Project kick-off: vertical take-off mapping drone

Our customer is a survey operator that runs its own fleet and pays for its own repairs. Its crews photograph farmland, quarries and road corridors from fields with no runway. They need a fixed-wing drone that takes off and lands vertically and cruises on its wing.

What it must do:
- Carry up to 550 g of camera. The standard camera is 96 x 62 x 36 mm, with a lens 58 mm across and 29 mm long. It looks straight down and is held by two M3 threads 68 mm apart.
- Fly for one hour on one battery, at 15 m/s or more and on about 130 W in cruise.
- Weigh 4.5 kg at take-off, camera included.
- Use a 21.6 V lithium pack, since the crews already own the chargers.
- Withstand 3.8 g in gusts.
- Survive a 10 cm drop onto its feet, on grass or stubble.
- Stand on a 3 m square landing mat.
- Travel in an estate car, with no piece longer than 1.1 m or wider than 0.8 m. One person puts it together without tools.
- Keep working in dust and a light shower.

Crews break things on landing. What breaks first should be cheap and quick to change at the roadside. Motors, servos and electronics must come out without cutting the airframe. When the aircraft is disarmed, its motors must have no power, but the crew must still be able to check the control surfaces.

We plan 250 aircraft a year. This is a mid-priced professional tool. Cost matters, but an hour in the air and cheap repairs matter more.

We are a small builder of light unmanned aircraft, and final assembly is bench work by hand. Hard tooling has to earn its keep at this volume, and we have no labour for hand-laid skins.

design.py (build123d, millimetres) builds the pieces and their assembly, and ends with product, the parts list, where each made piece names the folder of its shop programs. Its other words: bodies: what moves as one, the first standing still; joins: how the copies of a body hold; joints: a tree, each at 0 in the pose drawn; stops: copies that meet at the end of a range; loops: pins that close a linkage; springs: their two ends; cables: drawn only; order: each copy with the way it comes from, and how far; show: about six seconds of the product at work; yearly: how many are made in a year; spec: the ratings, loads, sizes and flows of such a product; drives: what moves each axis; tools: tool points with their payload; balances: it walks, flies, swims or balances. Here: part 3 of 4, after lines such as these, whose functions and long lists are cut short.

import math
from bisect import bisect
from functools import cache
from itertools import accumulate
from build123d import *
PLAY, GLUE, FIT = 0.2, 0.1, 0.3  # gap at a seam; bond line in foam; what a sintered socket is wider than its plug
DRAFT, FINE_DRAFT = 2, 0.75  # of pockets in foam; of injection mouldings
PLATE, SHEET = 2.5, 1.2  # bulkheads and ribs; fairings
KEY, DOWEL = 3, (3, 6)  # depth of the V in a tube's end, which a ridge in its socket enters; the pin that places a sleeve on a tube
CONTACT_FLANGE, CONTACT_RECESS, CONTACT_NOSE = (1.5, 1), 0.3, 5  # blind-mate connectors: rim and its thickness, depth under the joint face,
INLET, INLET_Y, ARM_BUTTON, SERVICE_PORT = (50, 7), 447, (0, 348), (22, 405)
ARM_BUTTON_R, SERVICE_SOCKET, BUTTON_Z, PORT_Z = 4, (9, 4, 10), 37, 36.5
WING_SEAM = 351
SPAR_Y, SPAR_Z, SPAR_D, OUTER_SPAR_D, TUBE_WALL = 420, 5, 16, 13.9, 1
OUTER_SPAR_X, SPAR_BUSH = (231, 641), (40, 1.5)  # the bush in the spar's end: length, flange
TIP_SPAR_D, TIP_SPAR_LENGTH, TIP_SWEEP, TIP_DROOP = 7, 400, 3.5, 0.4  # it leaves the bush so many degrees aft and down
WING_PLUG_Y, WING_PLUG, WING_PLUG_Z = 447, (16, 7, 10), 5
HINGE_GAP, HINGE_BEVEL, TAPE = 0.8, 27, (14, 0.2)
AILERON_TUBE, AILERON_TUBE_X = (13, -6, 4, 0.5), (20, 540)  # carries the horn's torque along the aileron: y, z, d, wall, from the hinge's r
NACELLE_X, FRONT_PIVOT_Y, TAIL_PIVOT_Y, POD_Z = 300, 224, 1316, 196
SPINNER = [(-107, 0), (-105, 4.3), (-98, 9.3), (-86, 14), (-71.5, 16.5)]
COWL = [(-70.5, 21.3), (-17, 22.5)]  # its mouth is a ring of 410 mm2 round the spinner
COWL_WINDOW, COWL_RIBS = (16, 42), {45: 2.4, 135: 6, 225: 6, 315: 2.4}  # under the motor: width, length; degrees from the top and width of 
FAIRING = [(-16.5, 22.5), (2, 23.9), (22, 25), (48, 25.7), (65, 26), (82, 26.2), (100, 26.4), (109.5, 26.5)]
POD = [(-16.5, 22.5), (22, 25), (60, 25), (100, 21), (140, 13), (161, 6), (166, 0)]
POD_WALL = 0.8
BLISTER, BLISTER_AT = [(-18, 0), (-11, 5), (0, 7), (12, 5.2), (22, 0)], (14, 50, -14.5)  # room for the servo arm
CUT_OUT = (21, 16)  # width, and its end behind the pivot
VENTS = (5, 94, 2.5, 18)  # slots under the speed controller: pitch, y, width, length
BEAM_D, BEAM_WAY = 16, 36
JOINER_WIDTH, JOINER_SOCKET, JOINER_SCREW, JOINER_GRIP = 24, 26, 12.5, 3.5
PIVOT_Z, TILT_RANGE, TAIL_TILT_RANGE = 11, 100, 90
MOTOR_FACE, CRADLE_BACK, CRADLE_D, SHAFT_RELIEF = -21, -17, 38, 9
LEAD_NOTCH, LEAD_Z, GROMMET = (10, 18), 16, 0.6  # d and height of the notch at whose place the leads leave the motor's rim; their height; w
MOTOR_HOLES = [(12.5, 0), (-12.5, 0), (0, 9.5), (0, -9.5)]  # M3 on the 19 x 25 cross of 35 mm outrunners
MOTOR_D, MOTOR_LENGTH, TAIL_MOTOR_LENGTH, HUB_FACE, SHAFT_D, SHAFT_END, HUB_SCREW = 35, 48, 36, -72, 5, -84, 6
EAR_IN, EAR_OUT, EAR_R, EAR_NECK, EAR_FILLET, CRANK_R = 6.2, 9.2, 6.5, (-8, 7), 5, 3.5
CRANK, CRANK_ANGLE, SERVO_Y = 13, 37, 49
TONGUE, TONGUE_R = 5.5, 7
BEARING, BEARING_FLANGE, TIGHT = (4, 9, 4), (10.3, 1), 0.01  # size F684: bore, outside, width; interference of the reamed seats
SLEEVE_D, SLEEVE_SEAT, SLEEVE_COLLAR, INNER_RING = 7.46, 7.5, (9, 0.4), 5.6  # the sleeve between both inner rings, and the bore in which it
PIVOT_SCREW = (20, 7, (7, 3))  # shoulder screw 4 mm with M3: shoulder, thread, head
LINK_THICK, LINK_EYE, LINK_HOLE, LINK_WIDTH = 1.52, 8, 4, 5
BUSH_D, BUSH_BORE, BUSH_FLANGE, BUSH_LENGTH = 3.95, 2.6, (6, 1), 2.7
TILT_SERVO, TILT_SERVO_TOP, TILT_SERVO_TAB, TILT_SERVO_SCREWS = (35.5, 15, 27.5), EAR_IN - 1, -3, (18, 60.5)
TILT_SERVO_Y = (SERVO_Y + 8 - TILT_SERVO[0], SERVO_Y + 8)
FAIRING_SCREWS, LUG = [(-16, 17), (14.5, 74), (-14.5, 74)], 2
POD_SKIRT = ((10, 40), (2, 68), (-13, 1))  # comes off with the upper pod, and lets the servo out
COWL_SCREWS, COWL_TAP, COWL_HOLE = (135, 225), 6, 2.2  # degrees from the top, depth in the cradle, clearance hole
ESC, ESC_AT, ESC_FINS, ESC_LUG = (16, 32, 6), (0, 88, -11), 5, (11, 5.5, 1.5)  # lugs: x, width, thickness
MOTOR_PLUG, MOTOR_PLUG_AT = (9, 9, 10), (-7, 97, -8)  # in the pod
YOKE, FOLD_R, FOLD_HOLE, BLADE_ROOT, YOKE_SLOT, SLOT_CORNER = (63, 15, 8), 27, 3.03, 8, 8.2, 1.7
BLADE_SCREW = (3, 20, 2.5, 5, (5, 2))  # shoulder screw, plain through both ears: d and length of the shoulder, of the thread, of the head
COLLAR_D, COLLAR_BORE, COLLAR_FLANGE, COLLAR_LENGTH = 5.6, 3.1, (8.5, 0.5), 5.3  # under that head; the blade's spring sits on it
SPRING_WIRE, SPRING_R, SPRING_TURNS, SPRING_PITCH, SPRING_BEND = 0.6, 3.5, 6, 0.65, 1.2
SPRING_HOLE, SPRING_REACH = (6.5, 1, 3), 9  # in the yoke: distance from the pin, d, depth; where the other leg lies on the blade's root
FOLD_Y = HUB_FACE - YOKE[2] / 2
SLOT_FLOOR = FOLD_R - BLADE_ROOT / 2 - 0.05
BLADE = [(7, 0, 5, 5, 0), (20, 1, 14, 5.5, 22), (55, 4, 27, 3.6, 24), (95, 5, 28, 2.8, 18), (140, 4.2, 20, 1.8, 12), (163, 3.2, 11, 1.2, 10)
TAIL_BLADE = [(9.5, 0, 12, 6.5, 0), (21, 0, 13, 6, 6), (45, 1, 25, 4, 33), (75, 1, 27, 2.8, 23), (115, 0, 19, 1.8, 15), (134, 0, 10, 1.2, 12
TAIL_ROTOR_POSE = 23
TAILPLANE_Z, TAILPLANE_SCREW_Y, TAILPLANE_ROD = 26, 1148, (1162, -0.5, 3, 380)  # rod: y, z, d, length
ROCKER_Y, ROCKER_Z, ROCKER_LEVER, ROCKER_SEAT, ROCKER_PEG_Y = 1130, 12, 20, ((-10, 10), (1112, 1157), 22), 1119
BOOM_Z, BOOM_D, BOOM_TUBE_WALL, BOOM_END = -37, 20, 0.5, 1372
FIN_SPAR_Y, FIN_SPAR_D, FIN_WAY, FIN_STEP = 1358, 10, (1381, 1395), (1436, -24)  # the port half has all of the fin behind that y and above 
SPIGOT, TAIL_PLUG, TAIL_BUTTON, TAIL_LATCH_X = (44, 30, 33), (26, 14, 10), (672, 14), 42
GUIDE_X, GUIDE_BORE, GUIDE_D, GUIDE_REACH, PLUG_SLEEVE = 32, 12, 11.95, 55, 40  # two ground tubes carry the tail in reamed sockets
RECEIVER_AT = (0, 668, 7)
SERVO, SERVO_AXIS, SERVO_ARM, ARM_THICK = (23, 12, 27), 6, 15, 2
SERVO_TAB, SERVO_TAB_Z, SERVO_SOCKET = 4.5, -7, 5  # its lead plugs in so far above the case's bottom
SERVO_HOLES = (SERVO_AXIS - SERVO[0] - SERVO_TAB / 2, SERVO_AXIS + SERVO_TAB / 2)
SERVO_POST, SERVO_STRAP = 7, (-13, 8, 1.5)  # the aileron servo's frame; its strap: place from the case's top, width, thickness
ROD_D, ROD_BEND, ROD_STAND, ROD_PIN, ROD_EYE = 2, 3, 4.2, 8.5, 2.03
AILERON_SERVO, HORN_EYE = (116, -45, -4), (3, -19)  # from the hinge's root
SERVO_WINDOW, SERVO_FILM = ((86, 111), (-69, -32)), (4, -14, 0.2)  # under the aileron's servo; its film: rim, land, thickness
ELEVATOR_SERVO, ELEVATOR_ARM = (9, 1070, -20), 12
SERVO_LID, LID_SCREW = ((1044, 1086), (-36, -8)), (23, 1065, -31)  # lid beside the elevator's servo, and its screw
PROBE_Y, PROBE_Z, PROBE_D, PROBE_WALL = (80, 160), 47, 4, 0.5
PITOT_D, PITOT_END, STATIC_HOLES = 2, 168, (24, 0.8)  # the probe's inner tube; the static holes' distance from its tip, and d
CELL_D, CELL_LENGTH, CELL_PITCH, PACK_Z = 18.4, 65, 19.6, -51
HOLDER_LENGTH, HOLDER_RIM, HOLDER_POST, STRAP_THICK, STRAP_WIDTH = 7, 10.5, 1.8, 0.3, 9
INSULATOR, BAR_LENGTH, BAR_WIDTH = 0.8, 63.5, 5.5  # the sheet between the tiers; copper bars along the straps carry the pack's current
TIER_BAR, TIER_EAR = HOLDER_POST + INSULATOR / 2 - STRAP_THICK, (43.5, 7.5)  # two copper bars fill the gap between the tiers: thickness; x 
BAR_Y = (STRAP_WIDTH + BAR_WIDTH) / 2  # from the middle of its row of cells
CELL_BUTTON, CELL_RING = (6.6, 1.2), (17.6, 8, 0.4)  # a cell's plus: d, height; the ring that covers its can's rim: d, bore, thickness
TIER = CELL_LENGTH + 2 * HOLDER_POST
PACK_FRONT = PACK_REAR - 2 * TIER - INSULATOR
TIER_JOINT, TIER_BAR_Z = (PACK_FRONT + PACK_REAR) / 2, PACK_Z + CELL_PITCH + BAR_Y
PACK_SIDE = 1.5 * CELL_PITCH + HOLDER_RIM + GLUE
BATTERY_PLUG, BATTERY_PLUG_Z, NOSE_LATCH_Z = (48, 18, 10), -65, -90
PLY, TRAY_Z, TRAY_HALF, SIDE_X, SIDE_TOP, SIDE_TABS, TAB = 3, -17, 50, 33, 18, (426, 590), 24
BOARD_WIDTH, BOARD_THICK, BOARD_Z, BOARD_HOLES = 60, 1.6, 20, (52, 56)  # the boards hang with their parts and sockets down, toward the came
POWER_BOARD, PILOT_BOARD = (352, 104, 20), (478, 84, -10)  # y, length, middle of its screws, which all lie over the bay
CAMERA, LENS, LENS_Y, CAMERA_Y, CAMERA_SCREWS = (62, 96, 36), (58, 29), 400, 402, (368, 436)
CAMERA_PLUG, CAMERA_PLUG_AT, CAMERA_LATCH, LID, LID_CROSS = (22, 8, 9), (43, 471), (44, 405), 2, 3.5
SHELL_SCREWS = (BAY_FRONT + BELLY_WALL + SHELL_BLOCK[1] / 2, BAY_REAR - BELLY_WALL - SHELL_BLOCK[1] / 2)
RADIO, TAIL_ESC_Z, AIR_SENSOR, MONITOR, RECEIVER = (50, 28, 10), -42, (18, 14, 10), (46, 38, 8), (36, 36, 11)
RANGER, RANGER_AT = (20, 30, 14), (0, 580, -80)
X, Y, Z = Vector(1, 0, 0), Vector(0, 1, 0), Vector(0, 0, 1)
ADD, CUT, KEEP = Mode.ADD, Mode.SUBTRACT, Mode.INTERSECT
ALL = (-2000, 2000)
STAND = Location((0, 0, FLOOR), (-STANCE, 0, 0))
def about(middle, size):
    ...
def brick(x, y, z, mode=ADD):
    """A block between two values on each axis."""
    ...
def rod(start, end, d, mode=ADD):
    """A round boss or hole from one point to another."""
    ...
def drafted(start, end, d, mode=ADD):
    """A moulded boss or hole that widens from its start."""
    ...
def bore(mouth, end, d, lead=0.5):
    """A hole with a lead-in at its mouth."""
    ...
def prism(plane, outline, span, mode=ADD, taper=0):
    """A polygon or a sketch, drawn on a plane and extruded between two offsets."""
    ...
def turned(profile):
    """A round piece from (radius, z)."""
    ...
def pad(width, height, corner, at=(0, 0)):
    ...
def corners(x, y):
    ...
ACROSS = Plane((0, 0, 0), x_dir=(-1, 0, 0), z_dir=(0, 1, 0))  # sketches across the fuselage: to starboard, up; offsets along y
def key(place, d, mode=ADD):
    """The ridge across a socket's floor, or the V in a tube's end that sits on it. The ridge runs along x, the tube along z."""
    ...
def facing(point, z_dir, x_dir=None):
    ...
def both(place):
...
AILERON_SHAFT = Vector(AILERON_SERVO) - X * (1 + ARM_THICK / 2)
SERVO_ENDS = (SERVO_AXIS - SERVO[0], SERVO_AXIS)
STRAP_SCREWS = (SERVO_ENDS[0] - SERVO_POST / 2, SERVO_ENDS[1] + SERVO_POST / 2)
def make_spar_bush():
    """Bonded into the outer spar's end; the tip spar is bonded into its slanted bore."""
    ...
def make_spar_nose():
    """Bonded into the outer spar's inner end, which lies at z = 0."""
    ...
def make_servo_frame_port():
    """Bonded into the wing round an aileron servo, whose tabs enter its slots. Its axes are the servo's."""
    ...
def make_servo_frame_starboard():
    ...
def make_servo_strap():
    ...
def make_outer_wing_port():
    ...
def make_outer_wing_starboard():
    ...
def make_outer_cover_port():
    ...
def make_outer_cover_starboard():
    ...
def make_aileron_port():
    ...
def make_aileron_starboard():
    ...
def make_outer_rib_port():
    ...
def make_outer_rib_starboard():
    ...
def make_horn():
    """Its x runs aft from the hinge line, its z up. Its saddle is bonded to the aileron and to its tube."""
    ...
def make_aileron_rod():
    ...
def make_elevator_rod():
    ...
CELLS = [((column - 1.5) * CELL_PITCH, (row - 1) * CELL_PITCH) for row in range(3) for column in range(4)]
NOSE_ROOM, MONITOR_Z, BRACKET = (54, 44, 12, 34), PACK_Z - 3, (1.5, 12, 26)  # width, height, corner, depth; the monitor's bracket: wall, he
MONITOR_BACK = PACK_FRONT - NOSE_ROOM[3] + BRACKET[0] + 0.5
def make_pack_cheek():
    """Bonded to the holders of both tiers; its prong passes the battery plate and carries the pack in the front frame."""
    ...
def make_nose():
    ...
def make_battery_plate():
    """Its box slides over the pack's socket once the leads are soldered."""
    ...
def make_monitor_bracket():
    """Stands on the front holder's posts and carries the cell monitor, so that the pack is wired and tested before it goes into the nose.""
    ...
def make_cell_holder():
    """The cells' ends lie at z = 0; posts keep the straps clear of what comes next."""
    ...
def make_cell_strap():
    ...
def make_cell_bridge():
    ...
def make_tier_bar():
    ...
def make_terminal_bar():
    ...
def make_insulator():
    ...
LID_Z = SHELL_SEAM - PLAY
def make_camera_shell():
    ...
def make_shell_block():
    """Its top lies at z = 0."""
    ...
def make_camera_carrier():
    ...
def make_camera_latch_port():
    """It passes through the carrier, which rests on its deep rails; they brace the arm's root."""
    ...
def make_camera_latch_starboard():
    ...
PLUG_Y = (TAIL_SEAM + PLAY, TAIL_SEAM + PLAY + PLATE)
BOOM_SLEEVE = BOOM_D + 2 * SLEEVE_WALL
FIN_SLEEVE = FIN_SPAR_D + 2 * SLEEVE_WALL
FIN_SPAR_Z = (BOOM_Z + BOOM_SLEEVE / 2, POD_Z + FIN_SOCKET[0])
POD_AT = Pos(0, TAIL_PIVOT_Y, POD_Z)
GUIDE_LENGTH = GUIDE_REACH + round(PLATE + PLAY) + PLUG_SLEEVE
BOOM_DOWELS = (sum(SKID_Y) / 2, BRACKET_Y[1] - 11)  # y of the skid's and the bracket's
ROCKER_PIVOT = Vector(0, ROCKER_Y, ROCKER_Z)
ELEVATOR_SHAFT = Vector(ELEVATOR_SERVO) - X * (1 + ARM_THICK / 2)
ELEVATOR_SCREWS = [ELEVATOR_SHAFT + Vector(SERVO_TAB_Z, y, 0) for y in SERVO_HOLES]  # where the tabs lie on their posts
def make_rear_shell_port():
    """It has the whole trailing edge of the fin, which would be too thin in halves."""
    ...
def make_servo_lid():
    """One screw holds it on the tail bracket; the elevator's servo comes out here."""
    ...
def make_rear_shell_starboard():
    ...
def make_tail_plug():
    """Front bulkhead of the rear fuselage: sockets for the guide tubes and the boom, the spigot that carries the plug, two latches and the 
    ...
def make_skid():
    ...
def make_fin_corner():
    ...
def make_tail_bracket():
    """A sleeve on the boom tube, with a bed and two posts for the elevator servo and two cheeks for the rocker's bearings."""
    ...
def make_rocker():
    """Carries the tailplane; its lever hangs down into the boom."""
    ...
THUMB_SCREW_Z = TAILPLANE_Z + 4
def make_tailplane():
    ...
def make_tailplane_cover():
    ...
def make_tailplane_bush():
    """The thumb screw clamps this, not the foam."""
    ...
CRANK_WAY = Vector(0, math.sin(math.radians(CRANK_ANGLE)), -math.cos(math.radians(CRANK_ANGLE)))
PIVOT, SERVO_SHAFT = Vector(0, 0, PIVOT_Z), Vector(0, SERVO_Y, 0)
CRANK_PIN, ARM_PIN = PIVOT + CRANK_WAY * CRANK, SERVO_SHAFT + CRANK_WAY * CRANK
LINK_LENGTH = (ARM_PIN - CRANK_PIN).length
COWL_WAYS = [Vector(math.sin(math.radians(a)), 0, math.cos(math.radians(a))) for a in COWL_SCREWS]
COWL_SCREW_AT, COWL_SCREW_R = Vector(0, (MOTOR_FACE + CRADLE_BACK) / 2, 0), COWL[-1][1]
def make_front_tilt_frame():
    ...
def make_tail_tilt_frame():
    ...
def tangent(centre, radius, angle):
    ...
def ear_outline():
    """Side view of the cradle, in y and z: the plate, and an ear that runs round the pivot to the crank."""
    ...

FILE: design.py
def make_cradle():
    with BuildPart() as cradle:
        prism(Plane.YZ, ear_outline(), (-EAR_OUT, EAR_OUT))
        brick((-EAR_IN, EAR_IN), (CRADLE_BACK, 30), ALL, CUT)
        rod((0, MOTOR_FACE, 0), (0, 30, 0), CRADLE_D, KEEP)
        rod((0, MOTOR_FACE, 0), (0, CRADLE_BACK, 0), CRADLE_D)
        for x, z in MOTOR_HOLES:
            rod((x, MOTOR_FACE, z), (x, CRADLE_BACK, z), 3.2, CUT)
        rod((0, MOTOR_FACE, 0), (0, CRADLE_BACK, 0), SHAFT_RELIEF, CUT)
        rod((0, MOTOR_FACE, LEAD_NOTCH[1]), (0, CRADLE_BACK, LEAD_NOTCH[1]), LEAD_NOTCH[0], CUT)
        rod(PIVOT - X * EAR_OUT, PIVOT + X * EAR_OUT, BEARING[1] - TIGHT, CUT)
        rod(CRANK_PIN, CRANK_PIN + X * EAR_OUT, 2.5, CUT)  # M2.5 for the link
        for way in COWL_WAYS:
            rod(COWL_SCREW_AT + way * (CRADLE_D / 2 + 1), COWL_SCREW_AT + way * (CRADLE_D / 2 - COWL_TAP), 2, CUT)  # M2 for the cowl
    return cradle.part


SLEEVE_END = EAR_IN - 0.02


def make_pivot_sleeve():
    """Bonded in up to its collar. The pivot's screw and nut clamp both inner rings against its ends."""
    hole, nose, seat, (collar, top) = BEARING[0] / 2, INNER_RING / 2, SLEEVE_D / 2, (SLEEVE_COLLAR[0] / 2, TONGUE + SLEEVE_COLLAR[1])
    return turned([(hole, -SLEEVE_END), (nose, -SLEEVE_END), (nose, -TONGUE), (seat - 0.3, -TONGUE), (seat, 0.3 - TONGUE), (seat, TONGUE), (collar, TONGUE), (collar, top),
                   (nose, top), (nose, SLEEVE_END), (hole, SLEEVE_END)])


def flanged_bush(d, hole, flange, length):
    """Its flange lies at z = 0."""
    bore_r, rim, seat = hole / 2, flange[0] / 2, d / 2
    return turned([(bore_r, 0), (rim, 0), (rim, flange[1]), (seat, flange[1]), (seat, length - 0.15), (seat - 0.15, length), (bore_r, length)])


def make_link_bush():
    return flanged_bush(BUSH_D, BUSH_BORE, BUSH_FLANGE, BUSH_LENGTH)


def link_outline(hole=LINK_HOLE):
    with BuildSketch() as link:
        Rectangle(LINK_LENGTH, LINK_WIDTH, align=(Align.MIN, Align.CENTER))
        with Locations((0, 0), (LINK_LENGTH, 0)):
            Circle(LINK_EYE / 2)
        fillet(link.vertices().filter_by(lambda v: abs(abs(v.Y) - LINK_WIDTH / 2) < 0.01), 4)
        with Locations((0, 0), (LINK_LENGTH, 0)):
            Circle(hole / 2, mode=CUT)
    return link.sketch


def make_tilt_link():
    with BuildPart() as link:
        extrude(link_outline(), LINK_THICK)
    return link.part


COWL_STOP = MOTOR_FACE - 3  # the ribs' full height ends here, behind the bell


def cowl_ribs():
    """Blades through the wall, which narrow toward the rear."""
    with BuildPart() as ribs:
        for angle, width in COWL_RIBS.items():
            prism(Plane(Rot(0, angle, 0) * ACROSS.location), corners(about(0, width), (15, 30)), (COWL[0][0], CRADLE_BACK), taper=0.6)
    return ribs.part


def cowl_window(mode):
    """Under the motor, open to the rear."""
    (width, length), rear = COWL_WINDOW, COWL[-1][0]
    with BuildSketch() as window:
        Polygon((1 - width / 2, rear - length), (width / 2 - 1, rear - length), (width / 2, rear + 1), (-width / 2, rear + 1), align=None)
        fillet(window.vertices().group_by(Axis.Y)[0], width / 2 - 2)
    prism(Plane.XY, window.sketch, (-60, -10), mode)


def cowl_blank():
    """Four ribs centre it on the cradle and stop it against the motor face. The slipstream enters round the spinner, and leaves between the ribs and by the window."""
    front, mouth, stop = COWL[0][0], COWL[0][1] - SHEET - 0.3, CRADLE_D / 2 - 0.7
    with BuildPart() as ribs:
        add(cowl_ribs())
        add(spindle(COWL, SHEET / 2), mode=KEEP)
    with BuildPart() as cowl:
        add(spindle(COWL))
        add(spindle(COWL, SHEET), mode=CUT)
        add(ribs.part)
        add(Rot(-90, 0, 0) * turned([(0, front - 1), (mouth, front - 1), (mouth - 0.45, COWL_STOP - 2), (stop, COWL_STOP), (stop + 0.1, CRADLE_BACK), (0, CRADLE_BACK)]), mode=CUT)
        bore((0, CRADLE_BACK, 0), (0, MOTOR_FACE, 0), CRADLE_D + PLAY, 0.3)
        cowl_window(CUT)
    return cowl.part


def make_cowl():
    with BuildPart() as cowl:
        add(cowl_blank())
        for way in COWL_WAYS:
            rod(COWL_SCREW_AT, COWL_SCREW_AT + way * 30, COWL_HOLE, CUT)
    return cowl.part


def pod_room():
    """The room inside the pod's thin wall, which lies square to the skin right into its pointed end."""
    skin, steps = Edge.make_spline([Vector(r, y) for y, r in POD]), 20
    spots = [skin @ (k / steps) + Z.cross(skin % (k / steps)) * POD_WALL for k in range(steps)]
    return spindle([(spots[0].Y - POD_WALL, spots[0].X), *((spot.Y, spot.X) for spot in spots[1:]), (POD[-1][0] - 1.5 * POD_WALL, 0)])


def fairing_half(profile, side, blister=False, room=None):
    """The upper (1) or lower (-1) half round a tilt unit; three screws from below draw both onto the frame's lugs."""
    bumps = [Pos(BLISTER_AT) * spindle(BLISTER)] if blister else []
    with BuildPart() as bosses:
        for x, y in FAIRING_SCREWS:
            drafted((x, y, side * LUG), (x, y, side * 30), 4.6 if side > 0 else 6.2)
        add(spindle(profile, SHEET / 2), mode=KEEP)
    with BuildPart() as half:
        add([spindle(profile), *bumps])
        add([room or spindle(profile, SHEET), *(Pos(BLISTER_AT) * spindle(BLISTER, SHEET) for _ in bumps)], mode=CUT)
        brick(ALL, ALL, (side * GLUE / 2, side * 50), KEEP)
        add(bosses.part)
        for x, y in FAIRING_SCREWS:
            if side > 0:
                drafted((x, y, LUG + 13), (x, y, LUG), 1.5, CUT)
            else:
                rod((x, y, 0), (x, y, -LUG - 3), 2.4, CUT)
                drafted((x, y, -LUG - 3), (x, y, -40), 4.4, CUT)
        if side > 0:
            swing = -profile[0][0]
            brick(about(0, CUT_OUT[0]), (-30, CUT_OUT[1]), (0, 40), CUT)
            prism(Plane.YZ, [(-swing - 1, PIVOT_Z), *(tangent((0, PIVOT_Z), swing, math.radians(a)) for a in (180, 150, 120)), (-swing - 1, 40)], (-40, 40), CUT)  # the cowl swings over this bevel
    return half.part

def make_upper_fairing():
    return fairing_half(FAIRING, 1)


def make_lower_fairing():
    """The air that enters at the cut-out leaves through the slots, past the speed controller's fins."""
    pitch, y, width, length = VENTS
    with BuildPart() as fairing:
        add(fairing_half(FAIRING, -1, blister=True))
        with BuildSketch(Plane.XY.offset(-15)):
            with Locations([(k * pitch, y) for k in (-1, 0, 1)]):
                SlotOverall(length, width, rotation=90)
        extrude(amount=-20, mode=CUT)
    return fairing.part


def make_upper_pod():
    x, (front, rear), (bottom, top) = POD_SKIRT
    with BuildPart() as pod:
        add([fairing_half(POD, 1, room=pod_room()), cropped(spindle(POD) - pod_room(), x, (front + PLAY, rear - PLAY), (bottom + PLAY, top))])
    return pod.part


def make_lower_pod():
    y = FIN_SPAR_Y - TAIL_PIVOT_Y
    with BuildPart() as seat:  # of the motor's socket
        brick(about(MOTOR_PLUG_AT[0], 7), (MOTOR_PLUG_AT[1] + 2, MOTOR_PLUG_AT[1] + MOTOR_PLUG[2]), (-30, MOTOR_PLUG_AT[2] - MOTOR_PLUG[1] / 2))
        add(spindle(POD, SHEET / 2), mode=KEEP)
    with BuildPart() as pod:
        add([fairing_half(POD, -1, room=pod_room()), seat.part])
        brick(*POD_SKIRT, CUT)
        rod((0, -6, -40), (0, -6, -5), 3, CUT)  # drain under the cut-out
        rod((0, y, -40), (0, y, -5), FIN_SLEEVE + 2 * PLAY, CUT)
        prism(Plane.XY, pad(9, FIN_WAY[1] - FIN_WAY[0] + 8, 3, (0, sum(FIN_WAY) / 2 - 4 - TAIL_PIVOT_Y)), (-40, -5), CUT)
    return pod.part


def yoke_outline():
    length, width, _ = YOKE
    with BuildSketch() as yoke:
        RectangleRounded(length, width, 1.5)
        with Locations((SLOT_FLOOR + 10, 0), (-SLOT_FLOOR - 10, 0)):
            RectangleRounded(20, YOKE_SLOT, SLOT_CORNER, mode=CUT)
    return yoke.sketch


def make_yoke():
    """Lies on the motor's hub at z = 0. Each blade screw passes both ears and takes a lock nut; a hole beside its head takes the spring's leg."""
    (_, width, thick), (apart, d, depth) = YOKE, SPRING_HOLE
    with BuildPart() as yoke:
        extrude(yoke_outline(), thick)
        Cylinder(SHAFT_D / 2, 3 * thick, mode=CUT)
        with Locations((HUB_SCREW, 0), (-HUB_SCREW, 0)):
            Cylinder(1.6, 3 * thick, mode=CUT)
        for side in (1, -1):
            rod((side * FOLD_R, -width, thick / 2), (side * FOLD_R, width, thick / 2), FOLD_HOLE, CUT)
            rod((side * (FOLD_R - apart), side * width / 2, thick / 2), (side * (FOLD_R - apart), side * (width / 2 - depth), thick / 2), d, CUT)
    return yoke.part


def make_spring_collar():
    return flanged_bush(COLLAR_D, COLLAR_BORE, COLLAR_FLANGE, COLLAR_LENGTH)


def spring_course():
    """The wire's corners about the blade's pin, from the tip in the yoke to the tip on the root, and between them the number of turns of the coil."""
    (apart, d, depth), ear = SPRING_HOLE, YOKE[1] / 2
    fixed, free = Vector(-apart, (d - SPRING_WIRE) / 2), Vector((BLADE_ROOT + SPRING_WIRE) / 2, SPRING_REACH)
    meet, leave = (math.atan2(leg.Y, leg.X) + side * math.acos(SPRING_R / leg.length) for leg, side in ((fixed, -1), (free, 1)))
    turns, low = SPRING_TURNS - (leave - meet) / math.tau, ear + SPRING_WIRE / 2 + PLAY
    high = low + turns * SPRING_PITCH
    return [fixed + Z * (ear - depth + 0.5), fixed + Z * high, Vector(*tangent((0, 0), SPRING_R, meet), high)], turns, [Vector(*tangent((0, 0), SPRING_R, leave), low), free + Z * low, free]


def make_blade_spring():
    """Folds the blade, which winds it up as it opens."""
    first, turns, last = spring_course()
    with BuildPart() as spring:
        rod((0, 0, last[0].Z - SPRING_WIRE / 2), (0, 0, first[-1].Z + SPRING_WIRE / 2), 2 * SPRING_R + SPRING_WIRE + 0.02)
        rod((0, 0, 0), (0, 0, 2 * YOKE[1]), 2 * SPRING_R - SPRING_WIRE - 0.02, CUT)
        for leg in (first, last):
            with BuildLine() as path:
                FilletPolyline(*leg, radius=SPRING_BEND)
            with BuildSketch(Plane(leg[0], z_dir=leg[1] - leg[0])):
                Circle(SPRING_WIRE / 2 - 0.01)
            sweep(path=path.line)
    return spring.part


SPINNER_SCREW_Y, SPINNER_FLOOR = SHAFT_END - 10, SHAFT_END - 17


def hub_notches(mode):
    prism(ACROSS, corners((-50, 50), about(0, YOKE[1] + 2 * PLAY)), (HUB_FACE - YOKE[2] - PLAY, HUB_FACE + 5), mode, -FINE_DRAFT)


def make_spinner():
    with BuildPart() as spinner:
        add(spindle(SPINNER))
        add(cropped(spindle(SPINNER, SHEET), y=(SPINNER_FLOOR, 0)), mode=CUT)
        drafted((0, SHAFT_END, 0), (0, SPINNER_FLOOR - 1, 0), 8)
        hub_notches(CUT)
        drafted((0, SPINNER_SCREW_Y, 0), (0, SHAFT_END, 0), 3.2, CUT)
        drafted((0, SPINNER_SCREW_Y, 0), (0, SPINNER[0][0] - 5, 0), 5.7, CUT)
    return spinner.part


# ---------------------------------------------------------------- bought pieces

def tube(d, length, wall=TUBE_WALL):
    with BuildPart() as piece:
        with BuildSketch():
            Circle(d / 2)
            if wall:
                Circle(d / 2 - wall, mode=CUT)
        extrude(amount=length)
    return piece.part


def keyed_tube(d, length, wall=TUBE_WALL, holes=()):
    """Cut with a V across each end, and drilled in one wall for dowels."""
    with BuildPart() as piece:
        add(tube(d, length, wall))
        for end in (Location(), facing((0, 0, length), -Z, X)):
            key(end, d, CUT)
        for z in holes:
            rod((0, 0, z), (d, 0, z), DOWEL[0], CUT)
    return piece.part


def make_centre_spar():
    """Along z from its middle; the holes in its front wall lie toward x."""
    with BuildPart() as spar:
        add(Pos(0, 0, -WING_SEAM) * tube(SPAR_D, 2 * WING_SEAM))
        for z in (NACELLE_X, SPAR_DOWEL_X, -SPAR_DOWEL_X, -NACELLE_X):
            rod((0, 0, z), (SPAR_D, 0, z), DOWEL[0], CUT)
    return spar.part


def make_probe():
    """Its inner tube takes the total pressure, the ring round it the static pressure of four holes."""
    length, (at, d) = PROBE_Y[1] - PROBE_Y[0], STATIC_HOLES
    with BuildPart() as probe:
        add(tube(PROBE_D, length, PROBE_WALL))
        chamfer(probe.faces().sort_by(Axis.Z)[0].outer_wire().edges(), 0.4)
        for across in (X, Y):
            rod(Z * at - across * PROBE_D, Z * at + across * PROBE_D, d, CUT)
        rod((0, 0, 0), (0, 0, 3), PROBE_D - 2 * PROBE_WALL)
        rod((0, 0, 0), (0, 0, PITOT_END - PROBE_Y[0]), PITOT_D)
        rod((0, 0, 0), (0, 0, 2 * length), PITOT_D - PROBE_WALL, CUT)
    return probe.part


def unit_box(width, depth, height, corner=0.8):
    """A cased unit that stands on z = 0."""
    with BuildPart() as unit:
        extrude(pad(width, depth, corner), height)
    return unit.part


def contact(size, plug, flange_at=CONTACT_RECESS):
    """A connector behind a joint face at z = 0. The plug's nose enters the socket and stops short of its floor."""
    (width, depth, height), (rim, thick) = size, CONTACT_FLANGE
    with BuildPart() as piece:
        prism(Plane.XY, pad(width, depth, 0.8), (CONTACT_RECESS, CONTACT_RECESS + height))
        if flange_at:
            prism(Plane.XY, pad(width + 2 * rim, depth + 2 * rim, 0.8), (flange_at, flange_at + thick))
        prism(Plane.XY, pad(width - 3, depth - 3, 1.2), sorted((CONTACT_RECESS, CONTACT_RECESS + (-CONTACT_NOSE if plug else CONTACT_NOSE))), ADD if plug else CUT)
        if plug:
            chamfer(piece.faces().sort_by(Axis.Z)[0].edges(), 1)
    return piece.part


def make_speed_controller():
    """Its base lies at z = 0."""
    (width, length, height), (x, lug, thick) = ESC, ESC_LUG
    with BuildPart() as controller:
        add(unit_box(*ESC))
        for k in range(-2, 3):
            brick(about(k * (width - 1) / 4, 1), about(0, length - 2), (height, height + ESC_FINS))
        prism(Plane.XY, pad(2 * x + lug, lug, 2), (0, thick))
        with Locations((x, 0), (-x, 0)):
            Cylinder(1.2, 4 * thick, mode=CUT)
    return controller.part


def make_outer_ring():
    """With its shields, which lie under its faces; the flange is at the top."""
    (_, d, width), (flange, thick), shield = BEARING, BEARING_FLANGE, INNER_RING / 2 + 0.15
    return turned([(shield, 0.2), (4.1, 0.2), (4.1, 0), (d / 2, 0), (d / 2, width - thick), (flange / 2, width - thick), (flange / 2, width), (4.1, width), (4.1, width - 0.2), (shield, width - 0.2)])


def make_pivot_screw():
    shoulder, thread, head = PIVOT_SCREW
    with BuildPart() as piece:
        add(screw(3, shoulder + thread, *head, key=2))
        rod((0, 0, 0), (0, 0, -shoulder), BEARING[0] - 0.02)
    return piece.part


def make_blade_screw():
    d, shoulder, thread_d, thread, head = BLADE_SCREW
    with BuildPart() as piece:
        add(screw(thread_d, shoulder + thread, *head, key=2))
        rod((0, 0, 0), (0, 0, -shoulder), d - 0.02)
    return piece.part


def make_dowel():
    d, length = DOWEL
    return turned([(0, 0), (d / 2 - 0.3, 0), (d / 2, 0.3), (d / 2, length - 0.3), (d / 2 - 0.3, length), (0, length)])


def screw(d, length, head, height, key=0, round_head=False):
    """The head bears at z = 0. It has a hexagon socket of that key, or else a cross recess."""
    with BuildPart() as piece:
        Cylinder(head / 2, height, align=(Align.CENTER, Align.CENTER, Align.MIN))
        fillet(piece.edges().sort_by(Axis.Z)[-1], height * (0.7 if round_head else 0.1))
        Cylinder(d / 2, length, align=(Align.CENTER, Align.CENTER, Align.MAX))
        with BuildSketch(Plane.XY.offset(height)):
            if key:
                RegularPolygon(key / 2, 6, major_radius=False)
            else:
                Rectangle(0.5 * head, 0.12 * head)
                Rectangle(0.12 * head, 0.5 * head)
        extrude(amount=-0.6 * height, mode=CUT)
    return piece.part


def make_lock_nut(d=3, flats=5.5, hexagon=2.4, height=4):
    """Its bearing face lies at z = 0."""
    crown = flats / 2 - 0.15
    with BuildPart() as nut:
        with BuildSketch():
            RegularPolygon(flats / 2, 6, major_radius=False)
        extrude(amount=hexagon)
        add(turned([(0, hexagon), (crown, hexagon), (crown, height - 0.4), (crown - 0.4, height), (0, height)]))
        Cylinder(d / 2, 10, mode=CUT)
    return nut.part


def make_cell():
    r, button, rim = CELL_D / 2, CELL_BUTTON[0] / 2, CELL_LENGTH - CELL_BUTTON[1]
    return turned([(0, 0), (r - 0.4, 0), (r, 0.5), (r, rim - 0.5), (r - 0.4, rim), (button, rim), (button, CELL_LENGTH), (0, CELL_LENGTH)])


def make_stator(length=MOTOR_LENGTH):
    """Its base lies at z = 0, and z points forward."""
    with BuildPart() as stator:
        add(turned([(0, 0), (MOTOR_D / 2 - 1, 0), (MOTOR_D / 2, 1), (MOTOR_D / 2, 7), (14, 7), (14, length - 7), (2.55, length - 7), (2.55, 2), (0, 2)]))
        with Locations(MOTOR_HOLES):
            Cylinder(1.5, 11, mode=CUT)
        with PolarLocations(11, 4, 45):  # the air passes between the windings and leaves by windows in the base
            with Locations((0, 0, 2)):
                Cylinder(2.2, length, align=(Align.CENTER, Align.CENTER, Align.MIN), mode=CUT)
                Box(8, 9, 4, align=(Align.MIN, Align.CENTER, Align.MIN), mode=CUT)
    return stator.part


BELL_FACE, BELL_END = MOTOR_FACE - HUB_FACE, MOTOR_FACE - SHAFT_END


def make_grommet():
    """Lines the notch in the cradle."""
    d, depth = LEAD_NOTCH[0], CRADLE_BACK - MOTOR_FACE
    with BuildPart() as grommet:
        add(tube(d, depth, GROMMET))
        brick(ALL, (0, d), ALL, CUT)
    return grommet.part


def make_bell(length=MOTOR_LENGTH):
    r, shaft = MOTOR_D / 2, SHAFT_D / 2 - 0.01
    with BuildPart() as bell:
        add(turned([(0, 2.05), (shaft, 2.05), (shaft, length - 6.95), (14.4, length - 6.95), (14.4, 7.5), (r, 7.5), (r, length - 2), (r - 3, length), (10, length),
                    (10, BELL_FACE), (shaft, BELL_FACE), (shaft, BELL_END), (0, BELL_END)]))
        for x in (HUB_SCREW, -HUB_SCREW):
            rod((x, 0, BELL_FACE), (x, 0, BELL_FACE - 6), 3, CUT)
        rod((0, 0, BELL_END), (0, 0, BELL_END - 8), 3, CUT)
        with PolarLocations(12.3, 10, 18):
            with Locations((0, 0, length - 3)):
                Cylinder(2, 10, mode=CUT)  # the bell's face is a fan
    return bell.part


def blade_loft(rows):
    """Along y; its chord lies along z, and the leading edge is raised toward x."""
    return Solid.make_loft([facing((offset, y, 0), Rot(0, pitch, 0).x_axis.direction, Y) * foil(0, chord / 2, -chord / 2, thick, camber=0, edge=0.6)
                            for y, offset, chord, thick, pitch in even(rows, 14)])


@cache
def make_blade_port():
    """The root's flat rests on the slot's floor when folded, and its square heel when open."""
    r = BLADE_ROOT / 2
    with BuildPart() as blade:
        with BuildSketch() as root:
            Polygon(*corners((-r, r), (-r, 11)), align=None)
            fillet(root.vertices().group_by(Axis.Y)[0].sort_by(Axis.X)[0], r)
        extrude(amount=r, both=True)
        chamfer(blade.edges().filter_by(Axis.Z, reverse=True), 1.3)
        add(blade_loft(BLADE))
        Cylinder(1.53, 3 * r, mode=CUT)
    return blade.part


def make_blade_starboard():
    return mirrored(make_blade_port(), Plane.XY)


def make_tail_propeller():
    """Lies on the motor's hub at z = 0, with its blades along x."""
    thick = YOKE[2]
    blade = facing((0, 0, thick / 2), Y, Z) * blade_loft(TAIL_BLADE)
    with BuildPart() as propeller:
        extrude(pad(24, YOKE[1], 4), thick)
        add(blade)
        add(Rot(0, 0, 180) * blade)
        Cylinder(SHAFT_D / 2, 3 * thick, mode=CUT)
        with Locations((HUB_SCREW, 0), (-HUB_SCREW, 0)):
            Cylinder(1.6, 3 * thick, mode=CUT)
    return propeller.part


def servo_case(size, axis, tab_z, tab, holes, socket_x):
    """The output shaft stands on the origin, along z; the case lies under z = 0 and runs toward -x."""
    length, thick, height = size
    with BuildPart() as case:
        brick((axis - length, axis), about(0, thick), (-height, 0))
        chamfer(case.faces().sort_by(Axis.Z)[0].edges(), 1.5)
        brick((axis - length - tab, axis + tab), about(0, thick), (tab_z, tab_z + 2))
        for x in holes:
            rod((x, 0, tab_z), (x, 0, tab_z + 2), 2.4, CUT)
        rod((0, 0, 0), (0, 0, -6), 5.1, CUT)
        brick(about(socket_x, 2), about(0, 7), about(SERVO_SOCKET - height, 3), CUT)  # its lead plugs in here
    return case.part


def servo_output(length, thick, hub, hole):
    """Shaft and arm; the arm lies along x, 1 above the case."""
    with BuildPart() as output:
        with BuildSketch(Plane.XY.offset(1)):
            Circle(hub / 2)
            Polygon((0, -hub / 2 + 0.5), (length, -hole / 2 - 1.5), (length, hole / 2 + 1.5), (0, hub / 2 - 0.5), align=None)
            with Locations((length, 0)):
                Circle(hole / 2 + 1.7)
                Circle(hole / 2, mode=CUT)
        extrude(amount=thick)
        rod((0, 0, -5.95), (0, 0, 1), 5)
    return output.part


def make_camera():
    """Its back lies at z = 0, and it looks down."""
    (width, length, height), (d, depth) = CAMERA, LENS
    with BuildPart() as camera:
        prism(Plane.XY, pad(width, length, 6, (0, CAMERA_Y)), (-height, 0))
        rod((0, LENS_Y, -height), (0, LENS_Y, -height - depth), d)
        chamfer(camera.faces().sort_by(Axis.Z)[0].edges(), 3)
        rod((0, LENS_Y, -height - depth), (0, LENS_Y, -height - depth + 2), d - 18, CUT)
        for y in CAMERA_SCREWS:
            rod((0, y, 0), (0, y, -6), 3, CUT)
        brick((-22, 3), about(CAMERA_Y + length / 2, 4), (-11, -8), CUT)  # card slot
    return camera.part


# ---------------------------------------------------------------- places

UNITS = [Pos(NACELLE_X, FRONT_PIVOT_Y, 0), Pos(-NACELLE_X, FRONT_PIVOT_Y, 0), POD_AT]  # port, starboard, tail
ROTORS = [*UNITS[:2], POD_AT * Rot(0, -TAIL_ROTOR_POSE, 0)]
ROOTS = [rotor * Rot(0, turn, 0) * Pos(FOLD_R, FOLD_Y, 0) for rotor in ROTORS[:2] for turn in (0, 180)]
MOTOR, HUB = facing((0, MOTOR_FACE, 0), -Y, X), facing((0, HUB_FACE, 0), -Y, X)
PIVOTS = [*(unit * Pos(PIVOT) for unit in UNITS), Pos(ROCKER_PIVOT)]
BEARINGS, PIVOT_END = [facing(side * EAR_IN, side) for side in (X, -X)], EAR_IN + BEARING[2]
FRONT_ESC, ESC_SCREWS = facing(ESC_AT, -Z, X), [(x, 0, 0) for x in (ESC_LUG[0], -ESC_LUG[0])]
LINK_PINS = [facing(pin + X * EAR_OUT, X) for pin in (CRANK_PIN, ARM_PIN)]
LINK_X = EAR_OUT + (BUSH_FLANGE[1] + BUSH_LENGTH - LINK_THICK) / 2
JOINERS = [Pos(side * NACELLE_X, SPAR_Y, SPAR_Z) for side in (1, -1)]
BOARDS = [facing((0, board[0], BOARD_Z + BOARD_THICK), -Z, -X) for board in (POWER_BOARD, PILOT_BOARD)]
RAILS = [Pos(0, y + middle, 0) for y, _, middle in (POWER_BOARD, PILOT_BOARD)]

AILERON_PLACE = HINGE * facing(AILERON_SHAFT, X, Y)
STRAP_AT = AILERON_SHAFT + Vector(SERVO_STRAP[0], 0, -SERVO[1] / 2)
AILERON_EYE, HORN_PIN = Vector(AILERON_SERVO) - Z * SERVO_ARM, Vector(AILERON_SERVO[0], *HORN_EYE)
FILM_SIZE = [end - start + 2 * SERVO_FILM[0] - trim for (start, end), trim in zip(SERVO_WINDOW, (SERVO_FILM[0] + 1, 1))]
FILM_AT = Pos((sum(SERVO_WINDOW[0]) - SERVO_FILM[0]) / 2, sum(SERVO_WINDOW[1]) / 2, SERVO_FILM[1] - SERVO_FILM[2])
ELEVATOR_EYE, LEVER_EYE = Vector(ELEVATOR_SERVO) + Z * ELEVATOR_ARM, Vector(0, ROCKER_Y, ROCKER_Z - ROCKER_LEVER)

CELL_ENDS = [PACK_FRONT + tier * (TIER + INSULATOR) + HOLDER_POST + end * CELL_LENGTH for tier in (0, 1) for end in (0, 1)]
END_WAYS = [-Y, Y, -Y, Y]  # outward from each tier
STRAP_ROWS, BRIDGE_ROWS = [0, 2, 2, 0], [1.5, 0.5, 0.5, 1.5]  # at each end; row 0 is the lowest
CELL_PLACES = [facing((x, CELL_ENDS[2 * tier + (z == 0)], PACK_Z + z), -Y if z == 0 else Y) for tier in (0, 1) for x, z in CELLS]


def on_cells(end, row):
    """On the cells' ends; a strap's strip points away from the middle row."""
    return facing((0, CELL_ENDS[end], PACK_Z + (row - 1) * CELL_PITCH), END_WAYS[end], -X if end < 2 else X)


def each(frames, *places):
    """Every place in every frame, as the aircraft stands."""
    return [STAND * frame * place for frame in frames for place in places]


def pair(*places):
    return [STAND * twin for twins in zip(*map(both, places)) for twin in twins]


if __name__ == "__main__":
    tapping = {size: screw(*size, {2.2: 4.2, 2.9: 5.5}[size[0]], {2.2: 1.8, 2.9: 2.4}[size[0]], round_head=True) for size in ((2.2, 6.5), (2.2, 9.5), (2.2, 13), (2.9, 9.5), (2.9, 13))}
    cap_screw = {length: screw(3, length, 5.5, 3, key=2.5) for length in (10, 12, 16)}
    button_screw, lock_nut = screw(3, 8, 5.7, 1.65, key=2, round_head=True), make_lock_nut()
    link_screw, cowl_screw = screw(2.5, 6, 4.7, 1.4, key=1.5, round_head=True), screw(2, 8, 4, 1.6, round_head=True)
    outer_ring, inner_ring, sleeve, pivot_screw = make_outer_ring(), tube(INNER_RING, BEARING[2], (INNER_RING - BEARING[0]) / 2), make_pivot_sleeve(), make_pivot_screw()
    dowel, cell_ring = make_dowel(), tube(CELL_RING[0], CELL_RING[2], (CELL_RING[0] - CELL_RING[1]) / 2)
    blade_screw, blade_nut, collar, blade_spring = make_blade_screw(), make_lock_nut(BLADE_SCREW[2], 5, 2, 2.75), make_spring_collar(), make_blade_spring()
    tilt_servo = servo_case(TILT_SERVO, TILT_SERVO_Y[1] - SERVO_Y, TILT_SERVO_TAB - TILT_SERVO_TOP, 7, [y - SERVO_Y for y in TILT_SERVO_SCREWS], TILT_SERVO_Y[1] - SERVO_Y)
    tilt_output, small_servo = servo_output(CRANK, EAR_OUT - EAR_IN, 9, 2.5), servo_case(SERVO, SERVO_AXIS, SERVO_TAB_Z, SERVO_TAB, SERVO_HOLES, SERVO_ENDS[0])
    aileron_output, elevator_output = (servo_output(length, ARM_THICK, 7, ROD_EYE) for length in (SERVO_ARM, ELEVATOR_ARM))
    beam, outer_spar, tip_spar = keyed_tube(BEAM_D, BEAM_Y[1] - BEAM_Y[0]), tube(OUTER_SPAR_D, OUTER_SPAR_X[1] - OUTER_SPAR_X[0]), tube(TIP_SPAR_D, TIP_SPAR_LENGTH)
    controller, wing_socket, wing_plug, guide_tube = make_speed_controller(), contact(WING_PLUG, False), contact(WING_PLUG, True), tube(GUIDE_D, GUIDE_LENGTH)
    keeper, tape = tube(4.5, 2.5, 2.29 - ROD_D / 2), unit_box(HINGE_LENGTH - 2, *TAPE)
    side_plate, doubler, rail, joiner, joiner_cap, spar_bush = make_side_plate(), make_spar_doubler(), make_board_rail(), make_spar_joiner(), make_joiner_cap(), make_spar_bush()
    aileron_tube, film = tube(AILERON_TUBE[2], AILERON_TUBE_X[1] - AILERON_TUBE_X[0], AILERON_TUBE[3]), unit_box(*FILM_SIZE, SERVO_FILM[2])
    spar_nose, servo_strap, terminal_bar, tier_bar, shell_block = make_spar_nose(), make_servo_strap(), make_terminal_bar(), make_tier_bar(), make_shell_block()
    front_tilt_frame, cradle, bush, link, cowl = make_front_tilt_frame(), make_cradle(), make_link_bush(), make_tilt_link(), make_cowl()
    upper_fairing, lower_fairing, yoke, spinner, stator, bell = make_upper_fairing(), make_lower_fairing(), make_yoke(), make_spinner(), make_stator(), make_bell()
    cheek, grommet, port_blade, starboard_blade = make_pack_cheek(), make_grommet(), make_blade_port(), make_blade_starboard()
    horn, aileron_rod, cell, holder, strap, bridge = make_horn(), make_aileron_rod(), make_cell(), make_cell_holder(), make_cell_strap(), make_cell_bridge()

    assembly = Compound(children=[
        STAND * make_upper_shell(),  # Upper shell-1
        *[STAND * head * tapping[2.2, 13] for head in FLANK_HEADS],  # Flank screw
        STAND * make_air_duct(),  # Air duct-1
        STAND * make_lower_shell(),  # Lower shell-1
        STAND * make_inner_cover_port(),  # Inner cover port-1
        STAND * make_inner_cover_starboard(),  # Inner cover starboard-1
        STAND * make_front_frame(),  # Front frame-1
        STAND * make_tail_socket(),  # Tail socket-1
        STAND * Pos(0, 0, TRAY_Z) * make_tray(),  # Tray-1
        *[STAND * facing((x, 0, 0), X, Y) * side_plate for x in (SIDE_X, -SIDE_X - PLY)],  # Side plate
        *[STAND * facing((x, 0, 0), X, Y) * doubler for x in (SIDE_X - PLY, -SIDE_X, SIDE_X - 2 * PLY, PLY - SIDE_X)],  # Spar doubler
        STAND * facing((0, SPAR_Y, SPAR_Z), X, -Y) * make_centre_spar(),  # Centre spar-1
        *[place * dowel for place in [*pair(facing((SPAR_DOWEL_X, SPAR_Y - SPAR_D / 2 + 2, SPAR_Z), -Y)), *(STAND * facing((BOOM_SLEEVE / 2 - PLAY, y, BOOM_Z), -X) for y in BOOM_DOWELS)]],  # Dowel
        *[STAND * place * joiner for place in JOINERS],  # Spar joiner
        *[STAND * place * joiner_cap for place in JOINERS],  # Joiner cap
        *[place * tapping[2.9, 9.5] for place in each(JOINERS, *(facing((0, JOINER_GRIP, z), Y) for z in (JOINER_SCREW, -JOINER_SCREW)))],  # Joiner screw
        *[place * beam for place in pair(facing((NACELLE_X, BEAM_Y[0], 0), Y, X))],  # Nacelle beam
        STAND * make_inner_rib_port(),  # Inner rib port-1
        STAND * make_inner_rib_starboard(),  # Inner rib starboard-1
        *[place * wing_socket for place in pair(WING_CONTACTS[0])],  # Wing socket
        STAND * make_leg_port(),  # Leg port-1
        STAND * make_leg_starboard(),  # Leg starboard-1
        *[place * tapping[2.9, 13] for place in pair(LEG_SCREW)],  # Leg screw
        STAND * make_probe_mast(),  # Probe mast-1
        STAND * facing((0, PROBE_Y[0], PROBE_Z), Y) * make_probe(),  # Probe-1

        *[place * rail for place in each(RAILS, Rot(0, 0, 0), Rot(0, 0, 180))],  # Board rail
        STAND * BOARDS[0] * make_power_board(),  # Power board-1
        STAND * BOARDS[1] * make_autopilot(),  # Autopilot-1
        *[place * tapping[2.9, 9.5] for place in each(RAILS, *(hole * facing((0, 0, BOARD_Z), -Z) for hole in GridLocations(*BOARD_HOLES, 2, 2)))],  # Board screw
        STAND * RADIO_PLACE * unit_box(*RADIO),  # Radio-1
        STAND * AIR_SENSOR_PLACE * unit_box(*AIR_SENSOR),  # Airspeed sensor-1
        STAND * Pos(RANGER_AT) * unit_box(*RANGER),  # Range sensor-1
        STAND * Pos(RANGER_AT) * make_range_clip(),  # Range clip-1
        STAND * Pos(*ARM_BUTTON, BUTTON_Z) * turned([(0, 0), (ARM_BUTTON_R, 0), (ARM_BUTTON_R, 9.5), (3, 10), (0, 10.3)]),  # Arming button-1
        STAND * Pos(*SERVICE_PORT, PORT_Z) * unit_box(*SERVICE_SOCKET),  # Service socket-1
        STAND * BATTERY_CONTACTS[1] * contact(BATTERY_PLUG, True),  # Battery plug-1
        STAND * CAMERA_CONTACTS[0] * contact(CAMERA_PLUG, False),  # Camera socket-1
        STAND * TAIL_CONTACTS[0] * contact(TAIL_PLUG, False),  # Tail contact socket-1
        *[place * controller for place in [*each(UNITS[:2], FRONT_ESC), STAND * TAIL_ESC]],  # Speed controller
        *[place * tapping[2.2, 6.5] for place in [*each(UNITS[:2], *(FRONT_ESC * Pos(Z * ESC_LUG[2] + at) for at in ESC_SCREWS)), *each([TAIL_ESC], *(facing(at, -Z) for at in ESC_SCREWS))]],  # Controller screw

        *[STAND * unit * front_tilt_frame for unit in UNITS[:2]],  # Front tilt frame
        STAND * POD_AT * make_tail_tilt_frame(),  # Tail tilt frame-1
        *[place * outer_ring for place in each(PIVOTS, *BEARINGS)],  # Bearing outer ring
        *[place * inner_ring for place in each(PIVOTS, *BEARINGS)],  # Bearing inner ring
        *[STAND * unit * cradle for unit in UNITS],  # Cradle
        *[place * sleeve for place in each(PIVOTS, facing((0, 0, 0), X))],  # Pivot sleeve

        *[place * pivot_screw for place in each(PIVOTS, facing(X * PIVOT_END, X))],  # Pivot screw
        *[place * lock_nut for place in each(PIVOTS, facing(-X * PIVOT_END, -X))],  # Pivot nut
        *[place * tilt_servo for place in each(UNITS, facing(SERVO_SHAFT + X * TILT_SERVO_TOP, X, Y))],  # Tilt servo
        *[place * tilt_output for place in each(UNITS, facing(SERVO_SHAFT + X * TILT_SERVO_TOP, X, CRANK_WAY))],  # Tilt servo output
        *[place * tapping[2.2, 9.5] for place in each(UNITS, *(facing((TILT_SERVO_TAB + 2, y, 0), X) for y in TILT_SERVO_SCREWS))],  # Servo screw
        *[place * bush for place in each(UNITS, *LINK_PINS)],  # Link bush
        *[place * link for place in each(UNITS, facing(CRANK_PIN + X * LINK_X, X, ARM_PIN - CRANK_PIN))],  # Tilt link
        *[place * Pos(0, 0, BUSH_LENGTH) * link_screw for place in each(UNITS, *LINK_PINS)],  # Link screw
        *[place * stator for place in each(UNITS[:2], MOTOR)],  # Motor stator
        *[place * bell for place in each(ROTORS[:2], MOTOR)],  # Motor bell
        STAND * UNITS[2] * MOTOR * make_stator(TAIL_MOTOR_LENGTH),  # Tail motor stator-1
        STAND * ROTORS[2] * MOTOR * make_bell(TAIL_MOTOR_LENGTH),  # Tail motor bell-1
        *[place * button_screw for place in each(UNITS, *(facing((x, CRADLE_BACK, z), Y) for x, z in MOTOR_HOLES))],  # Motor screw
        *[place * grommet for place in each(UNITS, facing((0, CRADLE_BACK, LEAD_NOTCH[1]), -Y, X))],  # Grommet
        *[STAND * unit * cowl for unit in UNITS],  # Cowl
        *[place * cowl_screw for place in each(UNITS, *(facing(COWL_SCREW_AT + way * COWL_SCREW_R, way) for way in COWL_WAYS))],  # Cowl screw
        *[STAND * unit * upper_fairing for unit in UNITS[:2]],  # Upper fairing
        *[STAND * unit * lower_fairing for unit in UNITS[:2]],  # Lower fairing
        STAND * POD_AT * make_upper_pod(),  # Upper pod-1
        STAND * POD_AT * make_lower_pod(),  # Lower pod-1
        STAND * POD_AT * facing(Vector(MOTOR_PLUG_AT) - Y * CONTACT_RECESS, Y, X) * contact(MOTOR_PLUG, False, 0),  # Motor socket-1
        STAND * POD_AT * facing(Vector(MOTOR_PLUG_AT) + Y * CONTACT_RECESS, -Y, X) * contact(MOTOR_PLUG, True, 0),  # Motor plug-1
        *[place * tapping[2.2, 13] for place in each(UNITS, *(facing((x, y, -LUG - 3), -Z) for x, y in FAIRING_SCREWS))],  # Fairing screw
        *[place * yoke for place in each(ROTORS[:2], HUB)],  # Yoke
        *[STAND * root * port_blade for root in ROOTS[:2]],  # Blade port
        *[STAND * root * starboard_blade for root in ROOTS[2:]],  # Blade starboard
        *[STAND * root * blade_spring for root in ROOTS],  # Blade spring
        *[place * collar for place in each(ROOTS, facing((0, 0, YOKE[1] / 2 + COLLAR_LENGTH), -Z))],  # Spring collar
        *[place * blade_screw for place in each(ROOTS, Pos(0, 0, YOKE[1] / 2 + COLLAR_LENGTH))],  # Blade screw
        *[place * blade_nut for place in each(ROOTS, facing((0, 0, -YOKE[1] / 2), -Z))],  # Blade nut
        STAND * ROTORS[2] * HUB * make_tail_propeller(),  # Tail propeller-1
        *[place * cap_screw[12] for place in each(ROTORS, *(HUB * Pos(x, 0, YOKE[2]) for x in (HUB_SCREW, -HUB_SCREW)))],  # Hub screw
        *[STAND * rotor * spinner for rotor in ROTORS[:2]],  # Spinner
        STAND * ROTORS[2] * spinner,  # Tail spinner-1
        *[place * cap_screw[16] for place in each(ROTORS, facing((0, SPINNER_SCREW_Y, 0), -Y))],  # Spinner screw

        STAND * make_outer_wing_port(),  # Outer wing port-1
        STAND * make_outer_wing_starboard(),  # Outer wing starboard-1
        STAND * make_outer_cover_port(),  # Outer cover port-1
        STAND * make_outer_cover_starboard(),  # Outer cover starboard-1
        STAND * make_outer_rib_port(),  # Outer rib port-1
        STAND * make_outer_rib_starboard(),  # Outer rib starboard-1
        *[place * outer_spar for place in pair(facing((OUTER_SPAR_X[0], SPAR_Y, SPAR_Z), X))],  # Outer spar
        *[place * spar_nose for place in pair(facing((OUTER_SPAR_X[0], SPAR_Y, SPAR_Z), X))],  # Spar nose
        *[place * spar_bush for place in pair(facing(BUSH_MIDDLE, X, TIP_LEAN))],  # Spar bush
        *[place * tip_spar for place in pair(TIP_SPAR.location)],  # Tip spar
        *[place * wing_plug for place in pair(WING_CONTACTS[1])],  # Wing plug
        STAND * make_aileron_port(),  # Aileron port-1
        STAND * make_aileron_starboard(),  # Aileron starboard-1
        *[place * tape for place in pair(TAPE_LAND * Pos(HINGE_LENGTH / 2, 0, 0))],  # Hinge tape
        *[place * aileron_tube for place in pair(HINGE * facing((AILERON_TUBE_X[0], *AILERON_TUBE[:2]), X))],  # Aileron tube
        *[place * film for place in pair(HINGE * FILM_AT)],  # Servo film
        *[place * horn for place in pair(HINGE * facing((AILERON_SERVO[0], 0, 0), Z, Y))],  # Horn
        pair(AILERON_PLACE)[0] * make_servo_frame_port(),  # Servo frame port-1
        pair(AILERON_PLACE)[1] * make_servo_frame_starboard(),  # Servo frame starboard-1
        *[place * servo_strap for place in pair(HINGE * facing(STRAP_AT + Y * sum(STRAP_SCREWS) / 2, -Z, Y))],  # Servo strap
        *[place * tapping[2.2, 9.5] for place in pair(*(HINGE * facing(STRAP_AT + Vector(0, y, -SERVO_STRAP[2]), -Z) for y in STRAP_SCREWS))],  # Strap screw
        *[place * small_servo for place in pair(AILERON_PLACE)],  # Aileron servo
        *[place * aileron_output for place in pair(HINGE * facing(AILERON_SHAFT, X, -Z))],  # Aileron servo output
        *[place * aileron_rod for place in pair(HINGE * facing(AILERON_EYE + X * ROD_STAND, X, HORN_PIN - AILERON_EYE))],  # Aileron rod
        *[place * keeper for place in pair(*(HINGE * facing(eye - X * (ARM_THICK / 2 + PLAY), -X) for eye in (AILERON_EYE, HORN_PIN)))],  # Rod keeper

        STAND * make_rear_shell_port(),  # Rear shell port-1
        STAND * make_rear_shell_starboard(),  # Rear shell starboard-1
        STAND * make_servo_lid(),  # Servo lid-1
        STAND * facing(Vector(LID_SCREW) + X * 3.5, X) * tapping[2.2, 9.5],  # Lid screw-1
        STAND * make_tail_plug(),  # Tail plug-1
        STAND * TAIL_CONTACTS[1] * contact(TAIL_PLUG, True),  # Tail contact plug-1
        *[place * guide_tube for place in pair(facing((GUIDE_X, PLUG_Y[1] + PLUG_SLEEVE, BOOM_Z), -Y))],  # Guide tube
        STAND * Pos(RECEIVER_AT) * unit_box(*RECEIVER, corner=4),  # Satellite receiver-1
        STAND * facing((0, PLUG_Y[1], BOOM_Z), Y, X) * keyed_tube(BOOM_D, BOOM_END - PLUG_Y[1], BOOM_TUBE_WALL, [y - PLUG_Y[1] for y in BOOM_DOWELS]),  # Boom tube-1
        STAND * make_skid(),  # Skid-1
        STAND * make_fin_corner(),  # Fin corner-1
        STAND * Pos(0, FIN_SPAR_Y, FIN_SPAR_Z[0]) * keyed_tube(FIN_SPAR_D, FIN_SPAR_Z[1] - FIN_SPAR_Z[0]),  # Fin spar-1
        STAND * make_tail_bracket(),  # Tail bracket-1
        STAND * make_rocker(),  # Rocker-1
        STAND * Pos(0, TAILPLANE_SCREW_Y, ROCKER_SEAT[2]) * turned([(2, 0), (2.5, 0), (2.5, -6), (2, -6)]),  # Rocker insert-1
        STAND * facing(ELEVATOR_SHAFT, X, Y) * small_servo,  # Elevator servo-1
        *[STAND * facing(tab + X * 2, X) * tapping[2.2, 6.5] for tab in ELEVATOR_SCREWS],  # Elevator servo screw
        STAND * facing(ELEVATOR_SHAFT, X, Z) * elevator_output,  # Elevator servo output-1
        STAND * facing(ELEVATOR_EYE - X * (ELEVATOR_SERVO[0] / 2), X, Y) * make_elevator_rod(),  # Elevator rod-1
        *[STAND * facing(eye + side * (ARM_THICK / 2 + PLAY), side) * keeper for eye, side in ((ELEVATOR_EYE, X), (LEVER_EYE, -X))],  # Elevator rod keeper
        STAND * Pos(0, 0, TAILPLANE_Z) * make_tailplane(),  # Tailplane-1
        STAND * Pos(0, 0, TAILPLANE_Z) * make_tailplane_cover(),  # Tailplane cover-1
        STAND * facing((-TAILPLANE_ROD[3] / 2, TAILPLANE_ROD[0], TAILPLANE_Z + TAILPLANE_ROD[1]), X) * tube(*TAILPLANE_ROD[2:], wall=0),  # Tailplane rod-1
        STAND * Pos(0, TAILPLANE_SCREW_Y, ROCKER_SEAT[2]) * make_tailplane_bush(),  # Tailplane bush-1
        STAND * Pos(0, TAILPLANE_SCREW_Y, THUMB_SCREW_Z) * screw(4, 14, 14, 2.8, round_head=True),  # Tailplane screw-1

        STAND * make_nose(),  # Nose-1
        STAND * make_battery_plate(),  # Battery plate-1
        *[STAND * Pos(0, 0, PACK_Z) * Rot(0, turn, 0) * Pos(PACK_SIDE, 0, 0) * cheek for turn in (0, 180)],  # Pack cheek
        *[STAND * place * cell for place in CELL_PLACES],  # Cell
        *[STAND * place * Pos(0, 0, CELL_LENGTH - CELL_BUTTON[1]) * cell_ring for place in CELL_PLACES],  # Cell ring
        *[STAND * facing((0, y, PACK_Z), -way, X) * holder for y, way in zip(CELL_ENDS, END_WAYS)],  # Cell holder
        *[STAND * on_cells(*at) * strap for at in enumerate(STRAP_ROWS)],  # Cell strap
        *[STAND * on_cells(end, STRAP_ROWS[end]) * Pos(0, BAR_Y, STRAP_THICK) * tier_bar for end in (1, 2)],  # Tier bar
        *[STAND * facing((x, TIER_JOINT - TIER_BAR, TIER_BAR_Z), -Y) * cap_screw[10] for x in (TIER_EAR[0], -TIER_EAR[0])],  # Tier screw
        *[STAND * facing((x, TIER_JOINT + TIER_BAR, TIER_BAR_Z), Y) * lock_nut for x in (TIER_EAR[0], -TIER_EAR[0])],  # Tier nut
        *[STAND * on_cells(*at) * bridge for at in enumerate(BRIDGE_ROWS)],  # Cell bridge
        *[STAND * on_cells(end, 0) * Pos(0, 0, STRAP_THICK) * terminal_bar for end in (0, 3)],  # Terminal bar
        STAND * facing((0, PACK_FRONT + TIER + INSULATOR, PACK_Z), -Y, X) * make_insulator(),  # Insulator-1
        STAND * make_monitor_bracket(),  # Monitor bracket-1
        STAND * facing((0, MONITOR_BACK, MONITOR_Z), Y, X) * unit_box(*MONITOR, corner=4),  # Cell monitor-1
        STAND * BATTERY_CONTACTS[0] * contact(BATTERY_PLUG, False, PLATE),  # Battery socket-1

        STAND * make_camera_shell(),  # Camera shell-1
        STAND * make_camera_carrier(),  # Camera carrier-1
        STAND * make_camera_latch_port(),  # Camera latch port-1
        STAND * make_camera_latch_starboard(),  # Camera latch starboard-1
        STAND * Pos(0, 0, LID_Z) * make_camera(),  # Camera-1
        *[STAND * Pos(0, y, LID_Z + LID_CROSS) * button_screw for y in CAMERA_SCREWS],  # Camera screw
        *[STAND * Pos(0, y, LID_Z) * shell_block for y in SHELL_SCREWS],  # Shell block
        *[STAND * Pos(0, y, LID_Z + LID) * tapping[2.9, 9.5] for y in SHELL_SCREWS],  # Shell screw
